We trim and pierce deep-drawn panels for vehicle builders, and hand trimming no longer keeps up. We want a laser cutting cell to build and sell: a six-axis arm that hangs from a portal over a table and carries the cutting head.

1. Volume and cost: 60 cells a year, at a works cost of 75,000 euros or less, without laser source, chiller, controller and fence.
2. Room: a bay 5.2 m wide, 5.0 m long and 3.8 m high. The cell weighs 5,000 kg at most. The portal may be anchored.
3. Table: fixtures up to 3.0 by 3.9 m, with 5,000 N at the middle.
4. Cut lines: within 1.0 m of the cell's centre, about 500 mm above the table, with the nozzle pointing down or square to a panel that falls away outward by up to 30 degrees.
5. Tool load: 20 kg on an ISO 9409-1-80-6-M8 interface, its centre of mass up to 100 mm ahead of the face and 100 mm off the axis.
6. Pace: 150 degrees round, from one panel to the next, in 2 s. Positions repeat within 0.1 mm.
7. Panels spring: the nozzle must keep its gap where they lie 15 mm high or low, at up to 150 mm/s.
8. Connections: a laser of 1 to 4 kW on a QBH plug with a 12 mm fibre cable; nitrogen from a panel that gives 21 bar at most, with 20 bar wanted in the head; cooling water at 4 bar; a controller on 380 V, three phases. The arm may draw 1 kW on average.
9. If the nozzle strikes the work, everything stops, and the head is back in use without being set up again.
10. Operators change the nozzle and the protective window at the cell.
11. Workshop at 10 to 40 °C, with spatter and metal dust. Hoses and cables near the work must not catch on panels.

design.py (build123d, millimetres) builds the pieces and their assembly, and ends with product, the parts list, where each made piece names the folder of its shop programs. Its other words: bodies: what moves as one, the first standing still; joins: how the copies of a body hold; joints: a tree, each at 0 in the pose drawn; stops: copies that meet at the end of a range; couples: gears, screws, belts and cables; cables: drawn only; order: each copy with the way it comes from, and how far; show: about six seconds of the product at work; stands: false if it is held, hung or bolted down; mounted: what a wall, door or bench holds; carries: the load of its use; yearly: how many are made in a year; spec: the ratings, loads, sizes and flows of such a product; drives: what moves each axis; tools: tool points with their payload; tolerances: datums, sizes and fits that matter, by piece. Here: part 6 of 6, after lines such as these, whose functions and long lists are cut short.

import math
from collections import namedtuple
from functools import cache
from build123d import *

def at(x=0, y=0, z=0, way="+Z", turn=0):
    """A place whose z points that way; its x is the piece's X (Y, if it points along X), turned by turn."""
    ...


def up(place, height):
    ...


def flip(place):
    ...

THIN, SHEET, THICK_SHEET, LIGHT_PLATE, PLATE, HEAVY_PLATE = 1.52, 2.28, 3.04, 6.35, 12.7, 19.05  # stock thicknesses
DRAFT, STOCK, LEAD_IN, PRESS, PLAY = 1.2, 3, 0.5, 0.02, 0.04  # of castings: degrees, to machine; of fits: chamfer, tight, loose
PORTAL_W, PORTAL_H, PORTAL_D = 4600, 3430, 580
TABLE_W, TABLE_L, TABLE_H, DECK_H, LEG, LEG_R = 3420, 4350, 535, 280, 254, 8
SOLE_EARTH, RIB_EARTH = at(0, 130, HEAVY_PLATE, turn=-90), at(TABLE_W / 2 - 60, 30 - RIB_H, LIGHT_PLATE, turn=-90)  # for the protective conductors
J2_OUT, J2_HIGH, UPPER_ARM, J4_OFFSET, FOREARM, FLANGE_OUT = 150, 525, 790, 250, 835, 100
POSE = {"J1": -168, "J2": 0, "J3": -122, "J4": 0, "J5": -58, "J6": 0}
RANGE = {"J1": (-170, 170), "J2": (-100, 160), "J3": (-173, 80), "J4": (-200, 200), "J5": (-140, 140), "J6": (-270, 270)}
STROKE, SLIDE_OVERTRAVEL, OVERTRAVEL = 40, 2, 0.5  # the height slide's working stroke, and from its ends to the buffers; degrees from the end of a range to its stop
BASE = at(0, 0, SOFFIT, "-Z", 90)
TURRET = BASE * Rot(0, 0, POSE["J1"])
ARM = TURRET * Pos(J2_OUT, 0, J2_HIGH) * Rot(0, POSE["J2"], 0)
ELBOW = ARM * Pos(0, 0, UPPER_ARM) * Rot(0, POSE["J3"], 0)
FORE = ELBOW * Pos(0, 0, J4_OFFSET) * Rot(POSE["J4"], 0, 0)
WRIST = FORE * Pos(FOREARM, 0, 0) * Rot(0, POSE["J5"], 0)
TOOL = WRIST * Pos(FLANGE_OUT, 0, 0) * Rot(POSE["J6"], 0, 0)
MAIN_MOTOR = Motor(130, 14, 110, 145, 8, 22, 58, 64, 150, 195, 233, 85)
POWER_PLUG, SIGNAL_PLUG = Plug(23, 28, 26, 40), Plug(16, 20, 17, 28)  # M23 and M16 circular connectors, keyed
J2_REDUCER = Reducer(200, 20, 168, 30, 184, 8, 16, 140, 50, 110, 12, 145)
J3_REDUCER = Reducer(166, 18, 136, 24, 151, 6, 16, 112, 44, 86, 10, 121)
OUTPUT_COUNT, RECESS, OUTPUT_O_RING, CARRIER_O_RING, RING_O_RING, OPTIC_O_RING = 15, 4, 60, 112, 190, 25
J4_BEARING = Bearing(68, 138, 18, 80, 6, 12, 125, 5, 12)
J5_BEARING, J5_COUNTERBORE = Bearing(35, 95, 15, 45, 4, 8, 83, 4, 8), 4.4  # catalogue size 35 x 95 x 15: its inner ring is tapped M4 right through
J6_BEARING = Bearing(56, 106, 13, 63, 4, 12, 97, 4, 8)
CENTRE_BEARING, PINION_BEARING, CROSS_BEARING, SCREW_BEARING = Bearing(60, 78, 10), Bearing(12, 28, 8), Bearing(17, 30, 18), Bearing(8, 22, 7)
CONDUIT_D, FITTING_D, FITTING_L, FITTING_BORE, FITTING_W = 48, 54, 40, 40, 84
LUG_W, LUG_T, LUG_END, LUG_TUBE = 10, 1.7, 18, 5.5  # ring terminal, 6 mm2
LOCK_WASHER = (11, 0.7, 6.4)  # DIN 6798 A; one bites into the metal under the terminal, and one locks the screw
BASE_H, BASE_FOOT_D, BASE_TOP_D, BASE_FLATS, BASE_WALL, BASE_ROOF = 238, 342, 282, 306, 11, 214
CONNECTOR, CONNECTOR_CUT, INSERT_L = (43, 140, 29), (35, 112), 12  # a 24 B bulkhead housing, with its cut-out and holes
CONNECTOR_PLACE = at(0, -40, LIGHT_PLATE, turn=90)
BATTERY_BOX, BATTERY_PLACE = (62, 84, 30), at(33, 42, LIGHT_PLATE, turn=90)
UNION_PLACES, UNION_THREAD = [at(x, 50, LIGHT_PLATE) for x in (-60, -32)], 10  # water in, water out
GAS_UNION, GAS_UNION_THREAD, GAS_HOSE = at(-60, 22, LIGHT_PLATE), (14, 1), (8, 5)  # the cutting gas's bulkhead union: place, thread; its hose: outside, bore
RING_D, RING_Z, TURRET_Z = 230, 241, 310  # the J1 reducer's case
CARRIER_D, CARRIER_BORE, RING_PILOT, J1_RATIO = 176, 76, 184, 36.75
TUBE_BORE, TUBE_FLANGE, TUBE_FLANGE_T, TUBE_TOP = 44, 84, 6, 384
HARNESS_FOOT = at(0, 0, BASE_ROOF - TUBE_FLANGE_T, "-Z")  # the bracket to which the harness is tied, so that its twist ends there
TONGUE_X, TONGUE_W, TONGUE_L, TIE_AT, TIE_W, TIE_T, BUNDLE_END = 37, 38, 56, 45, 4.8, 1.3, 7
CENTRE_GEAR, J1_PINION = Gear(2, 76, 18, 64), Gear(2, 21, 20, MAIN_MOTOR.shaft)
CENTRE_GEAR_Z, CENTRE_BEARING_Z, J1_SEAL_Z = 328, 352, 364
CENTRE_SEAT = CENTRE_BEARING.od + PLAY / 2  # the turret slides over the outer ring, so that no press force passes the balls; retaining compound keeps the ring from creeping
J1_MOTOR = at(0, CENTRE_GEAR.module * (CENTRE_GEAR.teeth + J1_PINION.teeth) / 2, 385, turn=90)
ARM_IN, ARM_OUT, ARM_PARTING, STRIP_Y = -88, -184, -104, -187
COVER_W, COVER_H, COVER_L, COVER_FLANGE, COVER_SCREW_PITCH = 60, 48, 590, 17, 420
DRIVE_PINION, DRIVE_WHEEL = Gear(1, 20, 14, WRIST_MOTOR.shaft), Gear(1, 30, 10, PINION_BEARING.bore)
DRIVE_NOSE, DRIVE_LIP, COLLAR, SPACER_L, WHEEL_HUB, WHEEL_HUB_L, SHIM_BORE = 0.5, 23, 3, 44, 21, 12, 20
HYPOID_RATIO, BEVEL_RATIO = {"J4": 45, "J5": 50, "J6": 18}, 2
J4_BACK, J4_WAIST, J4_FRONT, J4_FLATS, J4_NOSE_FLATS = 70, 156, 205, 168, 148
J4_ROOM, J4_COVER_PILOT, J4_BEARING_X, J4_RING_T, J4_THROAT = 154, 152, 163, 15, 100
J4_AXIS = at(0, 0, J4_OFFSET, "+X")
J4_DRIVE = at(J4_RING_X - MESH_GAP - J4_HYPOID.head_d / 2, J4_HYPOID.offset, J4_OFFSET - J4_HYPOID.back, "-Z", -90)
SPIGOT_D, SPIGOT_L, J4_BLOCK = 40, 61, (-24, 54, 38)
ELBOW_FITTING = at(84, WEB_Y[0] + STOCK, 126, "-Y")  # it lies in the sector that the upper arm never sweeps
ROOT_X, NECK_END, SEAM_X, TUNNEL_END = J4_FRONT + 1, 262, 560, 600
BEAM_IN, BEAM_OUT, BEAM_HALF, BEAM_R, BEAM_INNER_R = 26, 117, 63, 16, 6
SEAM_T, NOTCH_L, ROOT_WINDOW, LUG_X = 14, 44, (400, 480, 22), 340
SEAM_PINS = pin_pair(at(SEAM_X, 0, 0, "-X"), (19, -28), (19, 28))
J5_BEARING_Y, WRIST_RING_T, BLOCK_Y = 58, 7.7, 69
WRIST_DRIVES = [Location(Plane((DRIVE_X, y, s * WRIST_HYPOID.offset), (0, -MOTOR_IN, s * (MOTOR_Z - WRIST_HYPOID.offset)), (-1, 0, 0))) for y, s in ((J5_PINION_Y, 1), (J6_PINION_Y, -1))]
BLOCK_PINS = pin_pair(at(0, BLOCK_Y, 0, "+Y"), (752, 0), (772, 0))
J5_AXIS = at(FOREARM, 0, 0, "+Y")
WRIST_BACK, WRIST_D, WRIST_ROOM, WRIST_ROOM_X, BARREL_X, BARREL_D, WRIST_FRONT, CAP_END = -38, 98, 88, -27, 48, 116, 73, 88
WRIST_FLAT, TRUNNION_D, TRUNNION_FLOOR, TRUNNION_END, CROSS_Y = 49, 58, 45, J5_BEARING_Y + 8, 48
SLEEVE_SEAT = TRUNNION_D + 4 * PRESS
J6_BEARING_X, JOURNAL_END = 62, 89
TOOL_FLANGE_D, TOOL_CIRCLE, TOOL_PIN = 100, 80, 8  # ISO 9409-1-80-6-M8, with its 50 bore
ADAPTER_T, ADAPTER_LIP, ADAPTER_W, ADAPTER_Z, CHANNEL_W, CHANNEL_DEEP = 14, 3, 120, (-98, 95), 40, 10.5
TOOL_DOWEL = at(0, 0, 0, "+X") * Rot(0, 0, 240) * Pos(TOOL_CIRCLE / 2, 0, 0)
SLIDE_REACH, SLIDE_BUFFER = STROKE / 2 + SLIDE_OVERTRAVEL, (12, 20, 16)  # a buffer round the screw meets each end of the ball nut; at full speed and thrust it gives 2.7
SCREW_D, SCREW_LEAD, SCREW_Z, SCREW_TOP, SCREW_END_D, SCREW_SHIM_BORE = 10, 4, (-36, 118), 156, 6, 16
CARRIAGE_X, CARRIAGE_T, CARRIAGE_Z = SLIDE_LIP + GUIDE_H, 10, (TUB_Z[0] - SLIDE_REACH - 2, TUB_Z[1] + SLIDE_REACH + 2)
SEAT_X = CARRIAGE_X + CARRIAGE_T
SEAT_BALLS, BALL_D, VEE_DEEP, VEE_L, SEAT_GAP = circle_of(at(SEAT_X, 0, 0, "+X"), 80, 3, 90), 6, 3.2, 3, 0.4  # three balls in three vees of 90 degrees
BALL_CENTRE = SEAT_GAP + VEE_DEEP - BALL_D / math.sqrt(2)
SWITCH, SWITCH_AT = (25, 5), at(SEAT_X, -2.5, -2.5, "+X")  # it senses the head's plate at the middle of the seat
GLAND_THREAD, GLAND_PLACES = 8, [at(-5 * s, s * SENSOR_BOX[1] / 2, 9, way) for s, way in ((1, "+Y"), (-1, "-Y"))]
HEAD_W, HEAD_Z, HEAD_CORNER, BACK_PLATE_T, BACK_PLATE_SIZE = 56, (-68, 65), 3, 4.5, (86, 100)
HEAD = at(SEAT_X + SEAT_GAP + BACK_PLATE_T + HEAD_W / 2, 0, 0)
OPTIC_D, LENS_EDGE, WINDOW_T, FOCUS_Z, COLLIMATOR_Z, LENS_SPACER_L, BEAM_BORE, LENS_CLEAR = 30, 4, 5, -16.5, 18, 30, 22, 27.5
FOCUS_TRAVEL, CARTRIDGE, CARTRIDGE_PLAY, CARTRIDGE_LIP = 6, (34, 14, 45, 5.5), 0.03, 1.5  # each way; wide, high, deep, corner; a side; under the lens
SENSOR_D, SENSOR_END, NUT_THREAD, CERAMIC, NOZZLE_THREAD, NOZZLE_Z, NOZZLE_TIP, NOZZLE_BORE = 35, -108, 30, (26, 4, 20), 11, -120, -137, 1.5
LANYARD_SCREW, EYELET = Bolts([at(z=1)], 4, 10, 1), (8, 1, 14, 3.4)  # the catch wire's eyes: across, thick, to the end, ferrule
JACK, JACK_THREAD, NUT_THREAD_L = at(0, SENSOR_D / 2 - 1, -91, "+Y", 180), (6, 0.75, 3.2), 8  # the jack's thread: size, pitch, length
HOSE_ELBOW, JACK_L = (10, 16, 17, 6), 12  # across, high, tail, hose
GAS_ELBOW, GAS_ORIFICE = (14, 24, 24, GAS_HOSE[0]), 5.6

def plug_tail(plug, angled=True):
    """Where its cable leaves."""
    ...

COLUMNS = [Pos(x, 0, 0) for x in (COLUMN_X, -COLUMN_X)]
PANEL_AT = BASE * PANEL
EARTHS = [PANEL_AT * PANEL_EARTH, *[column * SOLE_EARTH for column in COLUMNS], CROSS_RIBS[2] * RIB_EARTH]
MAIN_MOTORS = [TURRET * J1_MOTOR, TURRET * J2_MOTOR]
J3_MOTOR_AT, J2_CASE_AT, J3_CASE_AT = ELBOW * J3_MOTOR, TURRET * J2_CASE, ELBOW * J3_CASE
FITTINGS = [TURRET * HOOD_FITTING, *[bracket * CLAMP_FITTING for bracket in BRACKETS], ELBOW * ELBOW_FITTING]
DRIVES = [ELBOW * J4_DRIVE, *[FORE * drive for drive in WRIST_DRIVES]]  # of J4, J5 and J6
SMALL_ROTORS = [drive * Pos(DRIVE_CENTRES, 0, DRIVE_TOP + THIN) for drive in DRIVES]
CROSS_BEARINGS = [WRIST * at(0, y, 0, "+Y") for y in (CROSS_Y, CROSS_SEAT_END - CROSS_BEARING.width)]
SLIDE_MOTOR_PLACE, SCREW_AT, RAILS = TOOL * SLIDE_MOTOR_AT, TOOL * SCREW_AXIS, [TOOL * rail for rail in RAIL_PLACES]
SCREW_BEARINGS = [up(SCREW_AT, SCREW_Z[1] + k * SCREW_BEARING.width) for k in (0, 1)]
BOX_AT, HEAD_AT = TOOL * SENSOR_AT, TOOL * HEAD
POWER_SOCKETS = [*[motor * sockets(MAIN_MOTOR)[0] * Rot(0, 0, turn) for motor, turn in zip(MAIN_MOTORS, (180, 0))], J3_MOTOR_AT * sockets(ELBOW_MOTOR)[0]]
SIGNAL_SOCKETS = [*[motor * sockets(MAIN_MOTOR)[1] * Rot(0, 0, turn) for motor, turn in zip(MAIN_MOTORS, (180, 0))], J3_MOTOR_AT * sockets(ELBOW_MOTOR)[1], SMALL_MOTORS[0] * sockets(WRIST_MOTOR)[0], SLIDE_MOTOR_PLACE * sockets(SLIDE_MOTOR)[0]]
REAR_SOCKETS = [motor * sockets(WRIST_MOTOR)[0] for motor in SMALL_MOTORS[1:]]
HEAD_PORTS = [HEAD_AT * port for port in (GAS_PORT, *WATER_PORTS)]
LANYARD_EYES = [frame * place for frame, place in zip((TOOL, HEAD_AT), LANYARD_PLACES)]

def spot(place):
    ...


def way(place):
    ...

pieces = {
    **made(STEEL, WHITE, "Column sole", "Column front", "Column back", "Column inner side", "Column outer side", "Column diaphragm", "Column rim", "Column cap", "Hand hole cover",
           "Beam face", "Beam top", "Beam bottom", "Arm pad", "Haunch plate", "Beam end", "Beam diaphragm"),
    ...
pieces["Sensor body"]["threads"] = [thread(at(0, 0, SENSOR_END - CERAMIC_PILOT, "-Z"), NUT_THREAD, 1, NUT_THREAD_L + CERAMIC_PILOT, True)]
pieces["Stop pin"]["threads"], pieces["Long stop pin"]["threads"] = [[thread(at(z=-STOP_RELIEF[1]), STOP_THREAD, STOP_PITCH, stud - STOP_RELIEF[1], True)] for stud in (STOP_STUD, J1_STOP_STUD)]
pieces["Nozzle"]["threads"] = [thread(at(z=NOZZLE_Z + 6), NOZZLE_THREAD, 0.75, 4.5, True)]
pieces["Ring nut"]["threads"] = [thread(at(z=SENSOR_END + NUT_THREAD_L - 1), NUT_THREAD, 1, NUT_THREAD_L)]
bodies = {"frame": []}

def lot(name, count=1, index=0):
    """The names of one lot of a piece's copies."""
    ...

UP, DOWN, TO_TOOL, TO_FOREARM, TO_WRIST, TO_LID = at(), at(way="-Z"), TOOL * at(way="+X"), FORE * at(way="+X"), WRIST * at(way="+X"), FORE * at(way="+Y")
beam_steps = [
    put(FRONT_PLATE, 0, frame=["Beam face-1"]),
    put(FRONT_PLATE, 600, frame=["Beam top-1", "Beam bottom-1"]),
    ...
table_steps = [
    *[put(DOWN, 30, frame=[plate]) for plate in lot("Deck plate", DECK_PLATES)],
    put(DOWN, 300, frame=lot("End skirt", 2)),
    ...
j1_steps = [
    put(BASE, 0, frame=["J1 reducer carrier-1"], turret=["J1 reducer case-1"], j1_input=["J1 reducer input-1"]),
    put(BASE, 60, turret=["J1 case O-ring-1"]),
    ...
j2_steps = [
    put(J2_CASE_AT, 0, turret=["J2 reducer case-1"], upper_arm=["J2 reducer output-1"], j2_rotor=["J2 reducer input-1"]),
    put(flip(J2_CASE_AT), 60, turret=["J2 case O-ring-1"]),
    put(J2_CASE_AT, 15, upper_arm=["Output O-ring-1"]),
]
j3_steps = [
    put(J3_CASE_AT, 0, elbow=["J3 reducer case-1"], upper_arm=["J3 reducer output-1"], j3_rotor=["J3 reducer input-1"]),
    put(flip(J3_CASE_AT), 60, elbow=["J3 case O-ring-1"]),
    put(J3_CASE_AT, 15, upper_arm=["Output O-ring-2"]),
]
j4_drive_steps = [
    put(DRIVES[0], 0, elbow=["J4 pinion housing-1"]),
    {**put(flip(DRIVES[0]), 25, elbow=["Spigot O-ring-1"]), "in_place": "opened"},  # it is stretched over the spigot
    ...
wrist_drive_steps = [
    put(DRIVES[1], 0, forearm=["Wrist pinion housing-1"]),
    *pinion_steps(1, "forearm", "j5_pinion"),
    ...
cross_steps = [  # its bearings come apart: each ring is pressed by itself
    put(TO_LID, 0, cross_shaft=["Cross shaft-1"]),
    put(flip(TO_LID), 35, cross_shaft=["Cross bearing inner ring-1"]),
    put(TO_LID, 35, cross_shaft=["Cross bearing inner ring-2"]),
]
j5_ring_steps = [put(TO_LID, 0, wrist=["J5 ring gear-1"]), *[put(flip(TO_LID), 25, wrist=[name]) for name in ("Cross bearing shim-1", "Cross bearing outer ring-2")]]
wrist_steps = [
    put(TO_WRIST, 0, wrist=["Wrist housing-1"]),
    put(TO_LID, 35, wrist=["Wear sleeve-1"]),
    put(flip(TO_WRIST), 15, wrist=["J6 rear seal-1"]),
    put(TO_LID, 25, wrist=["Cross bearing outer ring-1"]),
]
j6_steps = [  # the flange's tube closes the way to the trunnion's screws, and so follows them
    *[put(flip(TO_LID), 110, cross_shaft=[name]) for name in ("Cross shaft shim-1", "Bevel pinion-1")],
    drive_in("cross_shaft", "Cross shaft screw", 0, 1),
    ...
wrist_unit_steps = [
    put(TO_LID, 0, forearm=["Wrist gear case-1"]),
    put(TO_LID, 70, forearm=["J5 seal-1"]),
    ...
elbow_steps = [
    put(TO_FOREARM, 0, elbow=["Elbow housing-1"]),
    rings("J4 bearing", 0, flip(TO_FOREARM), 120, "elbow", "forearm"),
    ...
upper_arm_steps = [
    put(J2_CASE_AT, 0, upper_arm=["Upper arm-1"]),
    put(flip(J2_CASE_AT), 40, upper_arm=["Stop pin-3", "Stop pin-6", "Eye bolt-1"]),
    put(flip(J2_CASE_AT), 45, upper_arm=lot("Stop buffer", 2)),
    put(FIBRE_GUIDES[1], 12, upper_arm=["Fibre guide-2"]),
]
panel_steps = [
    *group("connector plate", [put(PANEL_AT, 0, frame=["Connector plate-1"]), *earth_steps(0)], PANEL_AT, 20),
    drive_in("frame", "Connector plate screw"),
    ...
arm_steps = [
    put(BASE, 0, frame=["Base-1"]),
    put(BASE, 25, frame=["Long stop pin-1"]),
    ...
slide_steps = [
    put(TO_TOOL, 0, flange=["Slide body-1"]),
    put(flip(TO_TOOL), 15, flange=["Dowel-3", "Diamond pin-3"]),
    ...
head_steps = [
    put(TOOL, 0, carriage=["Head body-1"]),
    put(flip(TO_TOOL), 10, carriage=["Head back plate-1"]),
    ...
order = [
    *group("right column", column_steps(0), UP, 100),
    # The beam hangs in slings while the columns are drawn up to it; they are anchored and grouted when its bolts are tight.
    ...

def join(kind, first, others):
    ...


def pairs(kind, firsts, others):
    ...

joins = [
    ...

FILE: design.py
    *join("press", "J1 reducer input-1", ["Centre bearing inner ring-1"]),
    *pairs("glue", ["J1 pinion-1", *lot("Drive pinion", 3)], ["Main motor rotor-1", *lot("Wrist motor rotor", 3)]),
    *pairs("press", ["J4 front seal-1", "J4 rear seal-1", "J5 seal-1", "J6 front seal-1"], ["Elbow housing-1", "J4 rear cover-1", "Wrist gear case-1", "J6 seal cap-1"]),
    *join("press", "Wrist housing-1", ["J6 rear seal-1", "Wear sleeve-1"]),
    *pairs("press", ["Wrist housing-1", "J5 ring gear-1"], lot("Cross bearing outer ring", 2)),
    # On shafts and in bearing seats, glue is a retaining compound, which lets go with heat and a puller.
    *join("glue", "Turret-1", ["Centre bearing outer ring-1"]),
    *join("glue", "Cross shaft-1", ["J6 ring gear-1", "Bevel pinion-1"]),
    *join("press", "Cross shaft-1", lot("Cross bearing inner ring", 2)),
    *[fit for k, housing in enumerate(("J4 pinion housing-1", "Wrist pinion housing-1", "Wrist pinion housing-1")) for fit in join("press", housing, lot("Pinion bearing outer ring", 2, k))],
    *[fit for k in range(3) for fit in join("press", f"J{k + 4} hypoid pinion-1", lot("Pinion bearing inner ring", 2, k))],
    *join("press", "Wrist gear case-1", lot("Dowel", 2) + lot("Diamond pin", 2)),
    *join("glue", "Wrist pinion housing-1", ["Wrist bulkhead seal-1"]),
    *join("press", "Slide body-1", ["Dowel-3", "Diamond pin-3"]),
    *join("press", "Tool flange-1", ["Flange dowel-1"]),
    *join("press", "Slide body-1", lot("Screw bearing outer ring", 2)),
    *join("glue", "Slide body-1", lot("Slide buffer", 2)),
    *join("press", "Ball screw-1", lot("Screw bearing inner ring", 2)),
    *join("clamp", "Coupling-1", ["Ball screw-1", "Slide motor rotor-1"]),
    *join("press", "Head body-1", ["Key pin-1"]),
    *join("snap", "Window drawer-1", ["Window seal-1"]),
    *join("glue", "Sensor body-1", ["Contact pin-1"]),
    *join("glue", "Carriage-1", [*lot("Magnet", 4), *lot("Seat ball", 3), "Seat switch-1"]),
    *join("magnet", "Head back plate-1", lot("Magnet", 4)),
]


# ---------------------------------------------------------------- joints and drives
def hinge(name, on, moves, place):
    return {"name": name, "type": "hinge", "on": on, "moves": moves, "at": spot(place), "axis": way(place), **({"range": [end - POSE[name] for end in RANGE[name]]} if name in RANGE else {})}


def gearing(follows, drive, ratio, *between, unit=False):
    return {"follows": follows, "drive": drive, "ratio": ratio, "between": list(between), **({"unit": True} if unit else {})}


def servo_drive(joint, motor, index, rated, peak, speed):
    return {"joint": joint, "by": [f"{motor} stator-{index}", f"{motor} rotor-{index}"], "rated": rated, "peak": peak, "speed": speed, "brake": True}


joints = [
    hinge("J1", "frame", "turret", up(TURRET, (RING_Z + TURRET_Z) / 2)),
    hinge("J2", "turret", "upper_arm", flip(J2_CASE_AT)),
    hinge("J3", "upper_arm", "elbow", flip(J3_CASE_AT)),
    hinge("J4", "elbow", "forearm", up(TO_FOREARM, J4_BEARING_X + J4_BEARING.width / 2)),
    hinge("J5", "forearm", "wrist", FORE * up(J5_AXIS, J5_BEARING_Y + J5_BEARING.width / 2)),
    hinge("J6", "wrist", "flange", up(TO_WRIST, J6_BEARING_X + J6_BEARING.width / 2)),
    {"name": "height", "type": "slide", "on": "flange", "moves": "carriage", "at": spot(RAILS[0]), "axis": way(TOOL), "range": [-SLIDE_REACH, SLIDE_REACH]},
    {"name": "focus", "type": "slide", "on": "carriage", "moves": "cartridge", "at": spot(up(HEAD_AT, FOCUS_Z)), "axis": way(TOOL), "range": [-FOCUS_TRAVEL, FOCUS_TRAVEL], "holds_by": ["Focus clamp screw-1", "Focus cartridge-1"]},
    hinge("J1 input", "turret", "j1_input", up(TURRET, CENTRE_BEARING_Z)),
    hinge("J1 rotor", "turret", "j1_rotor", MAIN_MOTORS[0]),
    hinge("J2 rotor", "turret", "j2_rotor", MAIN_MOTORS[1]),
    hinge("J3 rotor", "elbow", "j3_rotor", J3_MOTOR_AT),
    *[hinge(f"J{k + 4} {part}", on, f"j{k + 4}_{part}", places[k]) for k, on in enumerate(("elbow", "forearm", "forearm")) for part, places in (("pinion", DRIVES), ("rotor", SMALL_ROTORS))],
    hinge("cross shaft", "wrist", "cross_shaft", CROSS_BEARINGS[0]),
    hinge("slide screw", "flange", "slide_screw", SCREW_BEARINGS[1]),
]
couples = [
    gearing("J1 input", "J1", -J1_RATIO, "J1 reducer input-1", "J1 reducer carrier-1", unit=True),
    gearing("J1 rotor", "J1 input", -CENTRE_GEAR.teeth / J1_PINION.teeth, "J1 pinion-1", "Centre gear-1"),
    gearing("J2 rotor", "J2", J2_REDUCER.ratio, "J2 reducer input-1", "J2 reducer output-1", unit=True),
    gearing("J3 rotor", "J3", -J3_REDUCER.ratio, "J3 reducer input-1", "J3 reducer output-1", unit=True),
    gearing("cross shaft", "J6", -BEVEL_RATIO, "Bevel pinion-1", "Bevel wheel-1", unit=True),  # J5's turn adds to what the J6 pinion sees
    *[gearing(f"{axis} pinion", "cross shaft" if axis == "J6" else axis, ratio, f"{axis} hypoid pinion-1", f"{axis} ring gear-1", unit=True) for axis, ratio in HYPOID_RATIO.items()],
    *[gearing(f"J{k + 3} rotor", f"J{k + 3} pinion", -DRIVE_WHEEL.teeth / DRIVE_PINION.teeth, f"Drive pinion-{k}", f"Drive wheel-{k}") for k in (1, 2, 3)],
    gearing("slide screw", "height", -360 / SCREW_LEAD, "Ball screw-1", "Ball nut-1", unit=True),
]
drives = [  # rated and peak are the least of what motor, amplifier and gears bear; cycloids pass 0.8 of the torque, hypoids 0.8 or less
    servo_drive("J1", "Main motor", 1, 980, 2450, 195),
    servo_drive("J2", "Main motor", 2, 1225, 3060, 175),
    servo_drive("J3", "Elbow motor", 1, 480, 1250, 180),
    servo_drive("J4", "Wrist motor", 1, 51, 110, 360),
    servo_drive("J5", "Wrist motor", 2, 57, 110, 360),
    {**servo_drive("J6", "Wrist motor", 3, 30, 45, 550), "with": "J5"},
    servo_drive("height", "Slide motor", 1, 450, 1300, 200),
]


# ---------------------------------------------------------------- cables
def station(body, frame, origin, heading, wide=14, high=14):
    """A place that a bundle passes, with its half width and half height there."""
    return body, frame * Location(Plane(origin, z_dir=heading)), wide, high


def mouth(body, place, wide=14, high=14):
    return body, place, wide, high


def cable(d, finish, stations, angle=0, spread=0):
    """One cable of a bundle; it keeps its side of the bundle round each bend."""
    before = Plane(stations[0][1])
    side, through = before.x_dir.rotate(Axis((0, 0, 0), before.z_dir), angle) * spread, []
    for body, place, wide, high in stations:
        here = Plane(place)
        bend = before.z_dir.cross(here.z_dir)
        if bend.length > 1e-6:
            side = side.rotate(Axis((0, 0, 0), bend), before.z_dir.get_angle(here.z_dir))
        through.append([body, spot(place * Pos(wide * side.dot(here.x_dir), high * side.dot(here.y_dir), 0)), way(place)])
        before = here
    return {"d": d, "finish": finish, "through": through}


def into(body, socket, plug, angled=True):
    return mouth(body, flip(socket * plug_tail(plug, angled)), 0, 0)


def earth_lead(place):
    return mouth("frame", place * at(LUG_END - 4, 0, LOCK_WASHER[1] + LUG_TUBE / 2, "+X"), 0, 0)


def eye_mouth(place):
    return mouth("carriage", place * at(EYELET[2] - 4, 0, EYELET[3] / 2, "+X"), 0, 0)


def into_port(port, elbow=HOSE_ELBOW):
    across, high, tail, _ = elbow
    return mouth("carriage", port * at(tail, 0, high - across / 2, "-X"), 0, 0)


POWER_MODULES, SIGNAL_MODULES = [PANEL_AT * CONNECTOR_PLACE * Pos(0, y, -INSERT_L) for y in (18, -36)]
POWER_IN, SIGNAL_IN = [mouth("frame", flip(POWER_MODULES), 10, 24)], [mouth("frame", flip(SIGNAL_MODULES), 10, 14)]
HOSES_IN = [[mouth("frame", flip(up(PANEL_AT * place, -INSERT_L)), 0, 0)] for place in (GAS_UNION, *UNION_PLACES)]
GAS_END = into_port(HEAD_PORTS[0], GAS_ELBOW)
J1_WAY = [station("frame", BASE, ((BUNDLE_END - TONGUE_X + SHEET) / 2, 0, HARNESS_FOOT.position.Z - TIE_AT), (0, 0, 1), 16, 16), mouth("frame", up(TURRET, BASE_ROOF - 16), 17, 17), mouth("turret", up(TURRET, TUBE_TOP + 4), 17, 17)]
SHOULDER_LOOP = [mouth("turret", up(FITTINGS[0], FITTING_L - 18)), station("turret", TURRET, (-57, -135, 378), (0.08, -1, -0.25)), station("turret", TURRET, (-28, -215, 345), (0.6, -0.7, -0.3)),
                 station("upper_arm", TURRET, (78, -258, 388), (0.65, 0.1, 0.75)), mouth("upper_arm", flip(up(FITTINGS[1], FITTING_L - 18)))]
ELBOW_LOOP = [mouth("upper_arm", up(FITTINGS[2], FITTING_L - 18)), station("upper_arm", ARM, (-45, -290, 795), (-0.85, -0.5, 0.1)), station("elbow", ELBOW, (112, -240, 168), (0.05, 1, 0.05)),
              mouth("elbow", flip(up(FITTINGS[3], FITTING_L - 18)))]
TO_ELBOW = [
    *J1_WAY,
    station("turret", TURRET, (0, 4, 465), (0, 0, 1), 13, 13),
    station("turret", TURRET, (-38, 8, 510), (-1, 0, 0), 13, 13),
    station("turret", TURRET, (-70, 10, 472), (0, 0.05, -1), 13, 13),
    station("turret", TURRET, (-60, 4, 420), (0.1, -0.45, -1), 13, 13),
    mouth("turret", up(FITTINGS[0], -6)),
    *SHOULDER_LOOP,
    mouth("upper_arm", flip(up(FITTINGS[1], -4)), 14, 8),
    *[mouth("upper_arm", ARM * at(0, STRIP_Y - COVER_H / 2 - 4, (UPPER_ARM + s * COVER_SCREW_PITCH) / 2), 20, 12) for s in (-1, 1)],
    mouth("upper_arm", up(FITTINGS[2], -4), 14, 8),
    *ELBOW_LOOP,
    station("elbow", ELBOW, (79, 6, ELBOW_FITTING.position.Z), (-0.35, 1, 0), 12, 12),
]

TO_TUNNEL = [*TO_ELBOW, station("elbow", ELBOW, (18, 58, 160), (-0.6, 0, 0.8)), station("elbow", ELBOW, (-2, 26, 232), (0.3, -0.6, 0.7)), station("elbow", ELBOW, (J4_BACK - 16, 0, J4_OFFSET), (1, 0, 0)), station("forearm", FORE, (NECK_END + 5, 0, 0), (1, 0, 0)), station("forearm", FORE, (LUG_X, -14, 0), (1, 0, 0))]
TO_HEAD = [
    *TO_TUNNEL,
    *[station("forearm", FORE, (x, -28, z), (1, 0, 0), 8, 8) for x, z in ((410, -34), (520, 34))],  # the slack that J5 draws on
    station("forearm", FORE, (TUNNEL_END, -14, -10), (1, 0, -0.5), 8, 8),
    station("wrist", WRIST, (WRIST_BACK - 6, 0, 0), (1, 0, 0), 8, 8),
    station("flange", TOOL, (-24, 0, -4), (1, 0, 0), 8, 8),
    *[mouth("flange", TOOL * at(CHANNEL_DEEP / 2, 0, z), 1, 16) for z in (28, ADAPTER_Z[1])],
]
# Cutting gas: nitrogen, 21 bar at most at the base's union and 20 in the head. Its hose is one length, on the outside of the bundle's bends in hood and flange;
# on the upper arm the conduit fittings' inserts hold it inside the bundle, off the cover's cut edges. An arch over the slide takes the stroke and the head's fall
GAS_WAY = [*HOSES_IN[0], *[mouth(body, place, *((-6, -6) if body == "upper_arm" else room)) for body, place, *room in TO_HEAD[:-3]],
           station("flange", TOOL, (-34, 0, -4), (1, 0, 0), 8, 8), *TO_HEAD[-2:],
           station("flange", TOOL, (12, 52, 192), (1.6, 1.3, 1), 0, 0), station("carriage", TOOL, (122, 62, 135), (0.2, -0.05, -1), 0, 0), GAS_END]
LOOP_R = 22  # one spare turn in the nozzle's lead keeps it slack wherever the head hangs on its catch wire
SERVICE_LOOP = [mouth("carriage", HEAD_AT * Pos(0, 36 + 2 * k, 4) * Rot(0, -90 * k, 0) * at(-LOOP_R, way="-Z"), 0, 0) for k in range(5)]
BLACK_CABLE, EARTH_WIRE, HOSE = "black rubber", "#7fa82e plastic", "#3a3a3a plastic"
# Electrics. The controller stands in a cabinet of its own, on 380 V 3~ 50 Hz; its cables end at the base's connector.
#   Motor rails: 0 to 370 V 3~ from the six-axis amplifier, which is fused in the cabinet, through the power modules: a 40 A pin a
#     phase for J1 and J2, a 16 A pin for the others. Each cable has its earth core; base, columns and table have earth screws.
#     J1, J2: 11 A, 25 A peak, 4 x 2.5 mm2; their back EMF is 285 V at the axes' top speed, which they hold for seconds only.
#     J3: 5 A, 15 A peak, 4 x 1.5 mm2.  J4, J5, J6: 6 A peak, hybrid cables of 4 x 0.75 mm2.
#     Height slide: 3 A peak from the height controller's amplifier, hybrid cable of 4 x 0.5 mm2.
#   Brake rail: 24 V 5 A from the controller's brake outputs, a pair in each motor's power or hybrid cable; brakes close without it.
#   Encoder rail: 5 V 1.5 A and serial data, through the signal modules; J1 to J3 have cables of their own, the others pairs in the
#     hybrid cables. The battery box (3.6 V) keeps their counts through the same modules.
#     In the base, the brake and encoder pairs of all motor cables branch off to the signal modules: 50 of their 72 pins are used.
#   Sensor rail: 12 V 50 mA from the height controller to the sensor board, whose reading comes back as a serial word in the same cable.
#     A triaxial lead, gripped in the box's gland, joins the board to the nozzle: core, driven guard and earth. The board measures the nozzle
#     against a reference capacitor, and the gap is zeroed by a touch before each part. A touch in the cut stops laser and drives.
#   Seat switch: 24 V 10 mA from the safety input, in a lead of its own; it opens when the head lifts off its seat or the lead breaks,
#     which stops laser and drives. The catch wire then holds the head.
#   The two-channel stop buttons on cabinet and pendant open the amplifier's contactors and the brake rail, and disable the laser.
# The laser's fibre, with its plug and that plug's water lines, belongs to the source, which is left out with the fence that the cell needs.
# It is laid outside the arm, through the guides on beam and upper arm, and comes down in a free loop of 200 radius or more to the clamp above its plug
cables = [
    cable(CONDUIT_D, "#dedede plastic", SHOULDER_LOOP),
    cable(CONDUIT_D, "#dedede plastic", ELBOW_LOOP),
    cable(11, BLACK_CABLE, [*POWER_IN, *J1_WAY, station("turret", TURRET, (40, 22, 470), (0.85, 0.3, 0.4), 0, 0), station("turret", TURRET, (75, 75, 490), (0, 1, 0), 0, 0), station("turret", TURRET, (75, 142, 490), (0, 1, 0), 0, 0), into("turret", POWER_SOCKETS[0], POWER_PLUG)], 0, 0.45),
    cable(6, BLACK_CABLE, [*SIGNAL_IN, *J1_WAY, station("turret", TURRET, (36, 22, 520), (0.7, 0.3, 0.6), 0, 0), station("turret", TURRET, (73, 70, 555), (0, 1, 0), 0, 0), station("turret", TURRET, (73, 140, 557), (0, 1, 0), 0, 0), into("turret", SIGNAL_SOCKETS[0], SIGNAL_PLUG)], 0, 1),
    cable(11, BLACK_CABLE, [*POWER_IN, *J1_WAY, station("turret", TURRET, (42, 22, 436), (0.9, 0.3, 0.1), 0, 0), station("turret", TURRET, (74, 75, 442), (0, 1, 0), 0, 0), into("turret", POWER_SOCKETS[1], POWER_PLUG)], 90, 0.45),
    cable(6, BLACK_CABLE, [*SIGNAL_IN, *J1_WAY, station("turret", TURRET, (45, 21, 420), (0.9, 0.3, 0.1), 0, 0), station("turret", TURRET, (74, 130, 425), (0, 1, 0), 0, 0), into("turret", SIGNAL_SOCKETS[1], SIGNAL_PLUG)], 270, 1),
    cable(10, BLACK_CABLE, [*POWER_IN, *TO_ELBOW, station("elbow", ELBOW, (-10, 62, 110), (-1, 0, -0.3), 0, 0), into("elbow", POWER_SOCKETS[2], POWER_PLUG)], 180, 0.45),
    cable(6, BLACK_CABLE, [*SIGNAL_IN, *TO_ELBOW, station("elbow", ELBOW, (0, 95, 90), (-1, 0.2, -0.5), 0, 0), into("elbow", SIGNAL_SOCKETS[2], SIGNAL_PLUG)], 36, 1),
    cable(8, BLACK_CABLE, [*POWER_IN, *TO_ELBOW, station("elbow", ELBOW, (72, 70, 80), (0.2, 0.4, -1), 0, 0), station("elbow", ELBOW, (76, 60, -5), (0, -0.1, -1), 0, 0), into("elbow", SIGNAL_SOCKETS[3], SIGNAL_PLUG)], 270, 0.45),
    *[cable(8, BLACK_CABLE, [*POWER_IN, *TO_TUNNEL, station("forearm", FORE, (ROOT_WINDOW[0] - 10, 8, z), (1, 0.1, 0), 0, 0), station("forearm", FORE, (sum(ROOT_WINDOW[:2]) / 2, BEAM_IN + 3, z), (1, 0.8, 0), 0, 0), into("forearm", socket, SIGNAL_PLUG, False)], angle, 1) for socket, z, angle in zip(REAR_SOCKETS, (8, -8), (72, 108))],
    cable(7, BLACK_CABLE, [*POWER_IN, *TO_HEAD, into("flange", SIGNAL_SOCKETS[4], SIGNAL_PLUG)], 144, 1),
    cable(5, BLACK_CABLE, [*SIGNAL_IN, *TO_HEAD, station("flange", TOOL, (6, 36, 170), (0.3, 0.4, 1), 0, 0), station("carriage", TOOL, (50, 38, 212), (1, 0, 0), 0, 0), mouth("carriage", flip(up(BOX_AT * GLAND_PLACES[0], -8)), 0, 0)], 216, 1),
    cable(3, BLACK_CABLE, [mouth("carriage", up(BOX_AT * GLAND_PLACES[1], -8), 0, 0), *SERVICE_LOOP, station("carriage", TOOL, (94, 52, -55), (0.2, 0, -1), 0, 0), mouth("carriage", flip(up(HEAD_AT * JACK, JACK_L)), 0, 0)]),
    cable(3, BLACK_CABLE, [*SIGNAL_IN, *TO_HEAD, station("flange", TOOL, (4, 40, 122), (0, 1, 0), 0, 0), station("flange", TOOL, (26, 58, 80), (0.4, 0, -1), 0, 0), station("carriage", TOOL, (66, 62, 14), (0.4, -0.3, -1), 0, 0),
                           mouth("carriage", TOOL * SWITCH_AT * at(SWITCH[0] - SWITCH[1] / 2, 0, -SWITCH[1] / 2, "-X"), 0, 0)], 18, 1),
    cable(2, "bright steel", [eye_mouth(LANYARD_EYES[0]), station("carriage", TOOL, (84, -58, 66), (0.5, 0.3, -1), 0, 0), mouth("carriage", flip(eye_mouth(LANYARD_EYES[1])[1]), 0, 0)]),
    *[cable(6, BLACK_CABLE, [*SIGNAL_IN, station("frame", BASE, (-70, 8, 112), (1, 0, 0.3), 6, 6), station("frame", BASE, (-22, 4, 145), (0.4, 0, 1), 6, 6)], angle, 0.7) for angle in (45, 135, 225, 315)],
    cable(3, BLACK_CABLE, [mouth("frame", flip(PANEL_AT * BATTERY_PLACE), 0, 0), station("frame", PANEL_AT, (35, 0, -42), (0, -1, 0), 0, 0), mouth("frame", SIGNAL_MODULES, 0, 0)]),
    cable(3.8, EARTH_WIRE, [earth_lead(EARTHS[0]), station("frame", PANEL_AT, (-26, -20, -34), (0.2, -0.9, -0.3), 0, 0), mouth("frame", POWER_MODULES, 0, 0)]),
    *[cable(3.8, EARTH_WIRE, [earth_lead(column * SOLE_EARTH), station("frame", column, (0, 55, HEAVY_PLATE + 8), (0, -1, 0), 0, 0), station("frame", column, (0, 30, 0), (0, 0, -1), 0, 0)]) for column in COLUMNS],
    cable(3.8, EARTH_WIRE, [earth_lead(EARTHS[3]), mouth("frame", at(*spot(EARTHS[3])[:2], 0, "-Z"), 0, 0)]),
    {**cable(GAS_HOSE[0], HOSE, GAS_WAY, 90, 1), "bought": "high-pressure nitrogen hose {} x {}, PA12-PHLY, DIN 73378, 41 bar at 23 C, 23 bar at 60 C".format(*GAS_HOSE)},
    cable(6, HOSE, [*HOSES_IN[1], *TO_HEAD, station("flange", TOOL, (6, -30, 138), (0.2, -1, 0.4), 0, 0), station("flange", TOOL, (50, -54, 140), (1, -0.1, -0.3), 0, 0), station("carriage", TOOL, (112, -52, 100), (0.7, 0.3, -1), 0, 0), into_port(HEAD_PORTS[1])], 288, 1),
    cable(6, HOSE, [*HOSES_IN[2], *TO_HEAD, station("flange", TOOL, (6, 36, 145), (0.2, 1, 0.3), 0, 0), station("carriage", TOOL, (85, 64, 125), (1, 0, -0.5), 0, 0), into_port(HEAD_PORTS[2])], 324, 1),
]


def axes_for(tool):
    centre = (BASE.inverse() * tool * Pos(-FLANGE_OUT, 0, 0)).position
    out, high, forearm = -math.hypot(centre.X, centre.Y) - J2_OUT, centre.Z - J2_HIGH, math.hypot(FOREARM, J4_OFFSET)
    bend = -math.acos((out**2 + high**2 - UPPER_ARM**2 - forearm**2) / (2 * UPPER_ARM * forearm))
    j1 = math.degrees(math.atan2(-centre.Y, -centre.X))
    j2 = math.degrees(math.atan2(out, high) - math.atan2(forearm * math.sin(bend), UPPER_ARM + forearm * math.cos(bend)))
    j3 = math.degrees(bend - math.atan2(FOREARM, J4_OFFSET))
    hand = (BASE * Rot(0, 0, j1) * Rot(0, j2 + j3, 0)).inverse() * tool
    j4, j5 = math.degrees(math.atan2(-Plane(hand).x_dir.Y, Plane(hand).x_dir.Z)), -math.degrees(math.acos(Plane(hand).x_dir.X))
    side = Plane((Rot(j4, 0, 0) * Rot(0, j5, 0)).inverse() * hand).y_dir
    return {name: round(angle - POSE[name], 1) for name, angle in zip(POSE, (j1, j2, j3, j4, j5, math.degrees(math.atan2(side.Z, side.Y))))}


def on_dome(station, angle):
    """The flange's place while the nozzle stands square on the trim line of the pressing at that station."""
    centre = Rot(0, 0, station) * Pos(DOME_OUT, 0, TABLE_H + DOME_LIFT)
    return centre * Rot(0, 0, angle) * Rot(0, DOME_TILT, 0) * Rot(0, 0, -angle) * Pos(0, 0, DOME_R) * (HEAD * Pos(0, 0, NOZZLE_TIP)).inverse()


DOME_OUT, DOME_R, DOME_LIFT, DOME_TILT, STATIONS, TRIM_STEPS = 780, 600, -50, 22, (-135, 35), 16
show = [
    {"move": {**axes_for(on_dome(STATIONS[0], 0)), "height": STROKE / 2}, "seconds": 0.9},
    {"move": {"height": 0}, "seconds": 0.3},
    *[{"move": axes_for(on_dome(STATIONS[0], 360 * (k + 1) / TRIM_STEPS)), "seconds": 0.2, "steady": True} for k in range(TRIM_STEPS)],
    {"move": {"height": STROKE / 2}, "seconds": 0.3},
    {"move": axes_for(on_dome(STATIONS[1], 90)), "seconds": 1.6},
    {"move": {"height": 0}, "seconds": 0.3},
]


def located(places, zone=0.03):
    """Dowel holes and pilots that are bored to close positions."""
    return [{"at": spot(place), "position": zone} for place in places]


tolerances = {
    # J1's centre distance holds to 0.06 with the motor's play, of the 0.11 that its backlash allows; J4's hypoid offset holds to 0.03.
    "Turret": {"general": "ISO 2768-mK", "datums": [[0, RING_D / 2, TURRET_Z], [RING_PILOT / 2, 0, TURRET_Z + 2]],
               "features": [{"at": [CENTRE_SEAT / 2, 0, CENTRE_BEARING_Z + 5], "size": "H7", "position": 0.03}, {"at": spot(J1_MOTOR * Pos(MAIN_MOTOR.pilot / 2, 0, -2)), "size": "H7", "position": 0.04}]},
    "Elbow housing": {"general": "ISO 2768-mK", "datums": [spot(J4_AXIS * Pos(J4_BEARING.od / 2 - 2, 0, J4_BEARING_X + J4_BEARING.width)), spot(J4_AXIS * Pos((J4_BEARING.od + PLAY) / 2, 0, J4_BEARING_X + 5))],
                      "features": [*[{"at": spot(J4_AXIS * Pos(d / 2, 0, x)), "size": "H7"} for d, x in ((J4_COVER_PILOT, J4_BACK + 2), (J4_BEARING.od + PLAY, J4_BEARING_X + 5))],
                                   {"at": spot(J4_DRIVE * Pos(SPIGOT_D / 2, 0, SPIGOT_L - 10)), "size": "H7", "position": 0.04}]},
    "J4 pinion housing": {"general": "ISO 2768-mK", "datums": [[0, J4_BLOCK[2] - 2, SPIGOT_L], [(SPIGOT_D - PLAY) / 2, 0, SPIGOT_L - 10]], "features": located([at(PINION_BEARING.od / 2, 0, COLLAR + 4)], 0.02)},
    # Ball seats and vees hold the head's plate 0.4 off the carriage, to within 0.15.
    "Carriage": {"general": "ISO 2768-mK", "datums": [[SEAT_X, 0, CARRIAGE_Z[0] + 10]], "features": [{"at": spot(up(ball, BALL_CENTRE - BALL_D / 2)), "place": 0.04} for ball in SEAT_BALLS]},
    "Head back plate": {"general": "ISO 2768-fH", "datums": [[-HEAD_W / 2, 0, 0]], "features": [{"at": [-HEAD_W / 2 - BACK_PLATE_T, 0, 0], "place": 0.02}]},
    "Upper arm": {"general": "ISO 2768-mK", "features": located([at(reducer.output / 2, ARM_IN - RECESS / 2, z) for z, reducer in ((0, J2_REDUCER), (UPPER_ARM, J3_REDUCER))], 0.2)},  # calibration measures the arm's length
    "Wrist housing": {"general": "ISO 2768-mK", "features": [{"at": [SLEEVE_SEAT / 2, (WRIST_FLAT + J5_BEARING_Y) / 2, 0], "size": "js7"}, {"at": [(CROSS_BEARING.od - PRESS / 2) / 2, J5_BEARING_Y, 0], "size": "JS7"}]},
    "Forearm": {"general": "ISO 2768-mK", "features": located(up(pin, 4) for pin in SEAM_PINS)},
    "Wrist gear case": {"general": "ISO 2768-mK", "features": [*located((up(pin, -4) for pin in (*SEAM_PINS, *BLOCK_PINS)), 0.045), *located([J5_AXIS * Pos(J5_BEARING.od / 2, 0, J5_BEARING_Y + 5)], 0.04)]},
    "Wrist pinion housing": {"general": "ISO 2768-mK", "features": located([*[up(pin, 4) for pin in BLOCK_PINS], *[drive * Pos(PINION_BEARING.od / 2, 0, COLLAR + 4) for drive in WRIST_DRIVES]])},
    "Tool flange": {"general": "ISO 2768-mK", "features": located([up(TOOL_DOWEL, FLANGE_OUT - 5), at(FLANGE_OUT - 2, (TOOL_FLANGE_D - PLAY) / 2)])},
    "Tool adapter": {"general": "ISO 2768-mK", "features": located([up(TOOL_DOWEL, 5), at(-ADAPTER_LIP / 2, TOOL_FLANGE_D / 2)])},
}
HOSE_MOUTHS = [spot(up(end[1], 2)) for end in (GAS_END, *map(into_port, HEAD_PORTS[1:]))]
flows = [
    {"of": "nitrogen", "bar": 20, "in": HOSE_MOUTHS[0], "out": spot(up(HEAD_AT, NOZZLE_TIP + 0.5)), "bore": NOZZLE_BORE},
    {"of": "water", "bar": 4, "in": HOSE_MOUTHS[1], "out": HOSE_MOUTHS[2], "bore": 2.5},
]

product = {
    "name": "Gantry-mounted 3D laser cutting robot arm",
    "yearly": 60,
    "pieces": pieces,
    "bodies": bodies,
    "joins": joins,
    "joints": joints,
    "couples": couples,
    "drives": drives,
    "stops": [*[{"joint": "height", "at": s * SLIDE_REACH, "between": ["Ball nut-1", buffer]} for s, buffer in zip((-1, 1), lot("Slide buffer", 2))],
              *[{"joint": "focus", "at": s * FOCUS_TRAVEL, "between": ["Focus cartridge-1", "Head body-1"]} for s in (-1, 1)]],
    "carries": [{"on": ["Deck plate-2"], "newtons": 5000}],  # a fixture with its work, at mid-span
    "tools": [{"on": "Tool flange-1", "at": spot(TOOL), "payload_kg": 20}],
    "cables": cables,
    "order": order,
    "show": show,
    "tolerances": tolerances,
    "stands": False,
    "mounted": [*lot("Column sole", 2), *lot("Table foot", 4)],  # the columns are anchored; the table only stands on the floor
    "spec": {"size": [PORTAL_W, TABLE_L, PORTAL_H], "grams": 4_500_000, "volts": 380, "watts": 1000, "flows": flows},
}
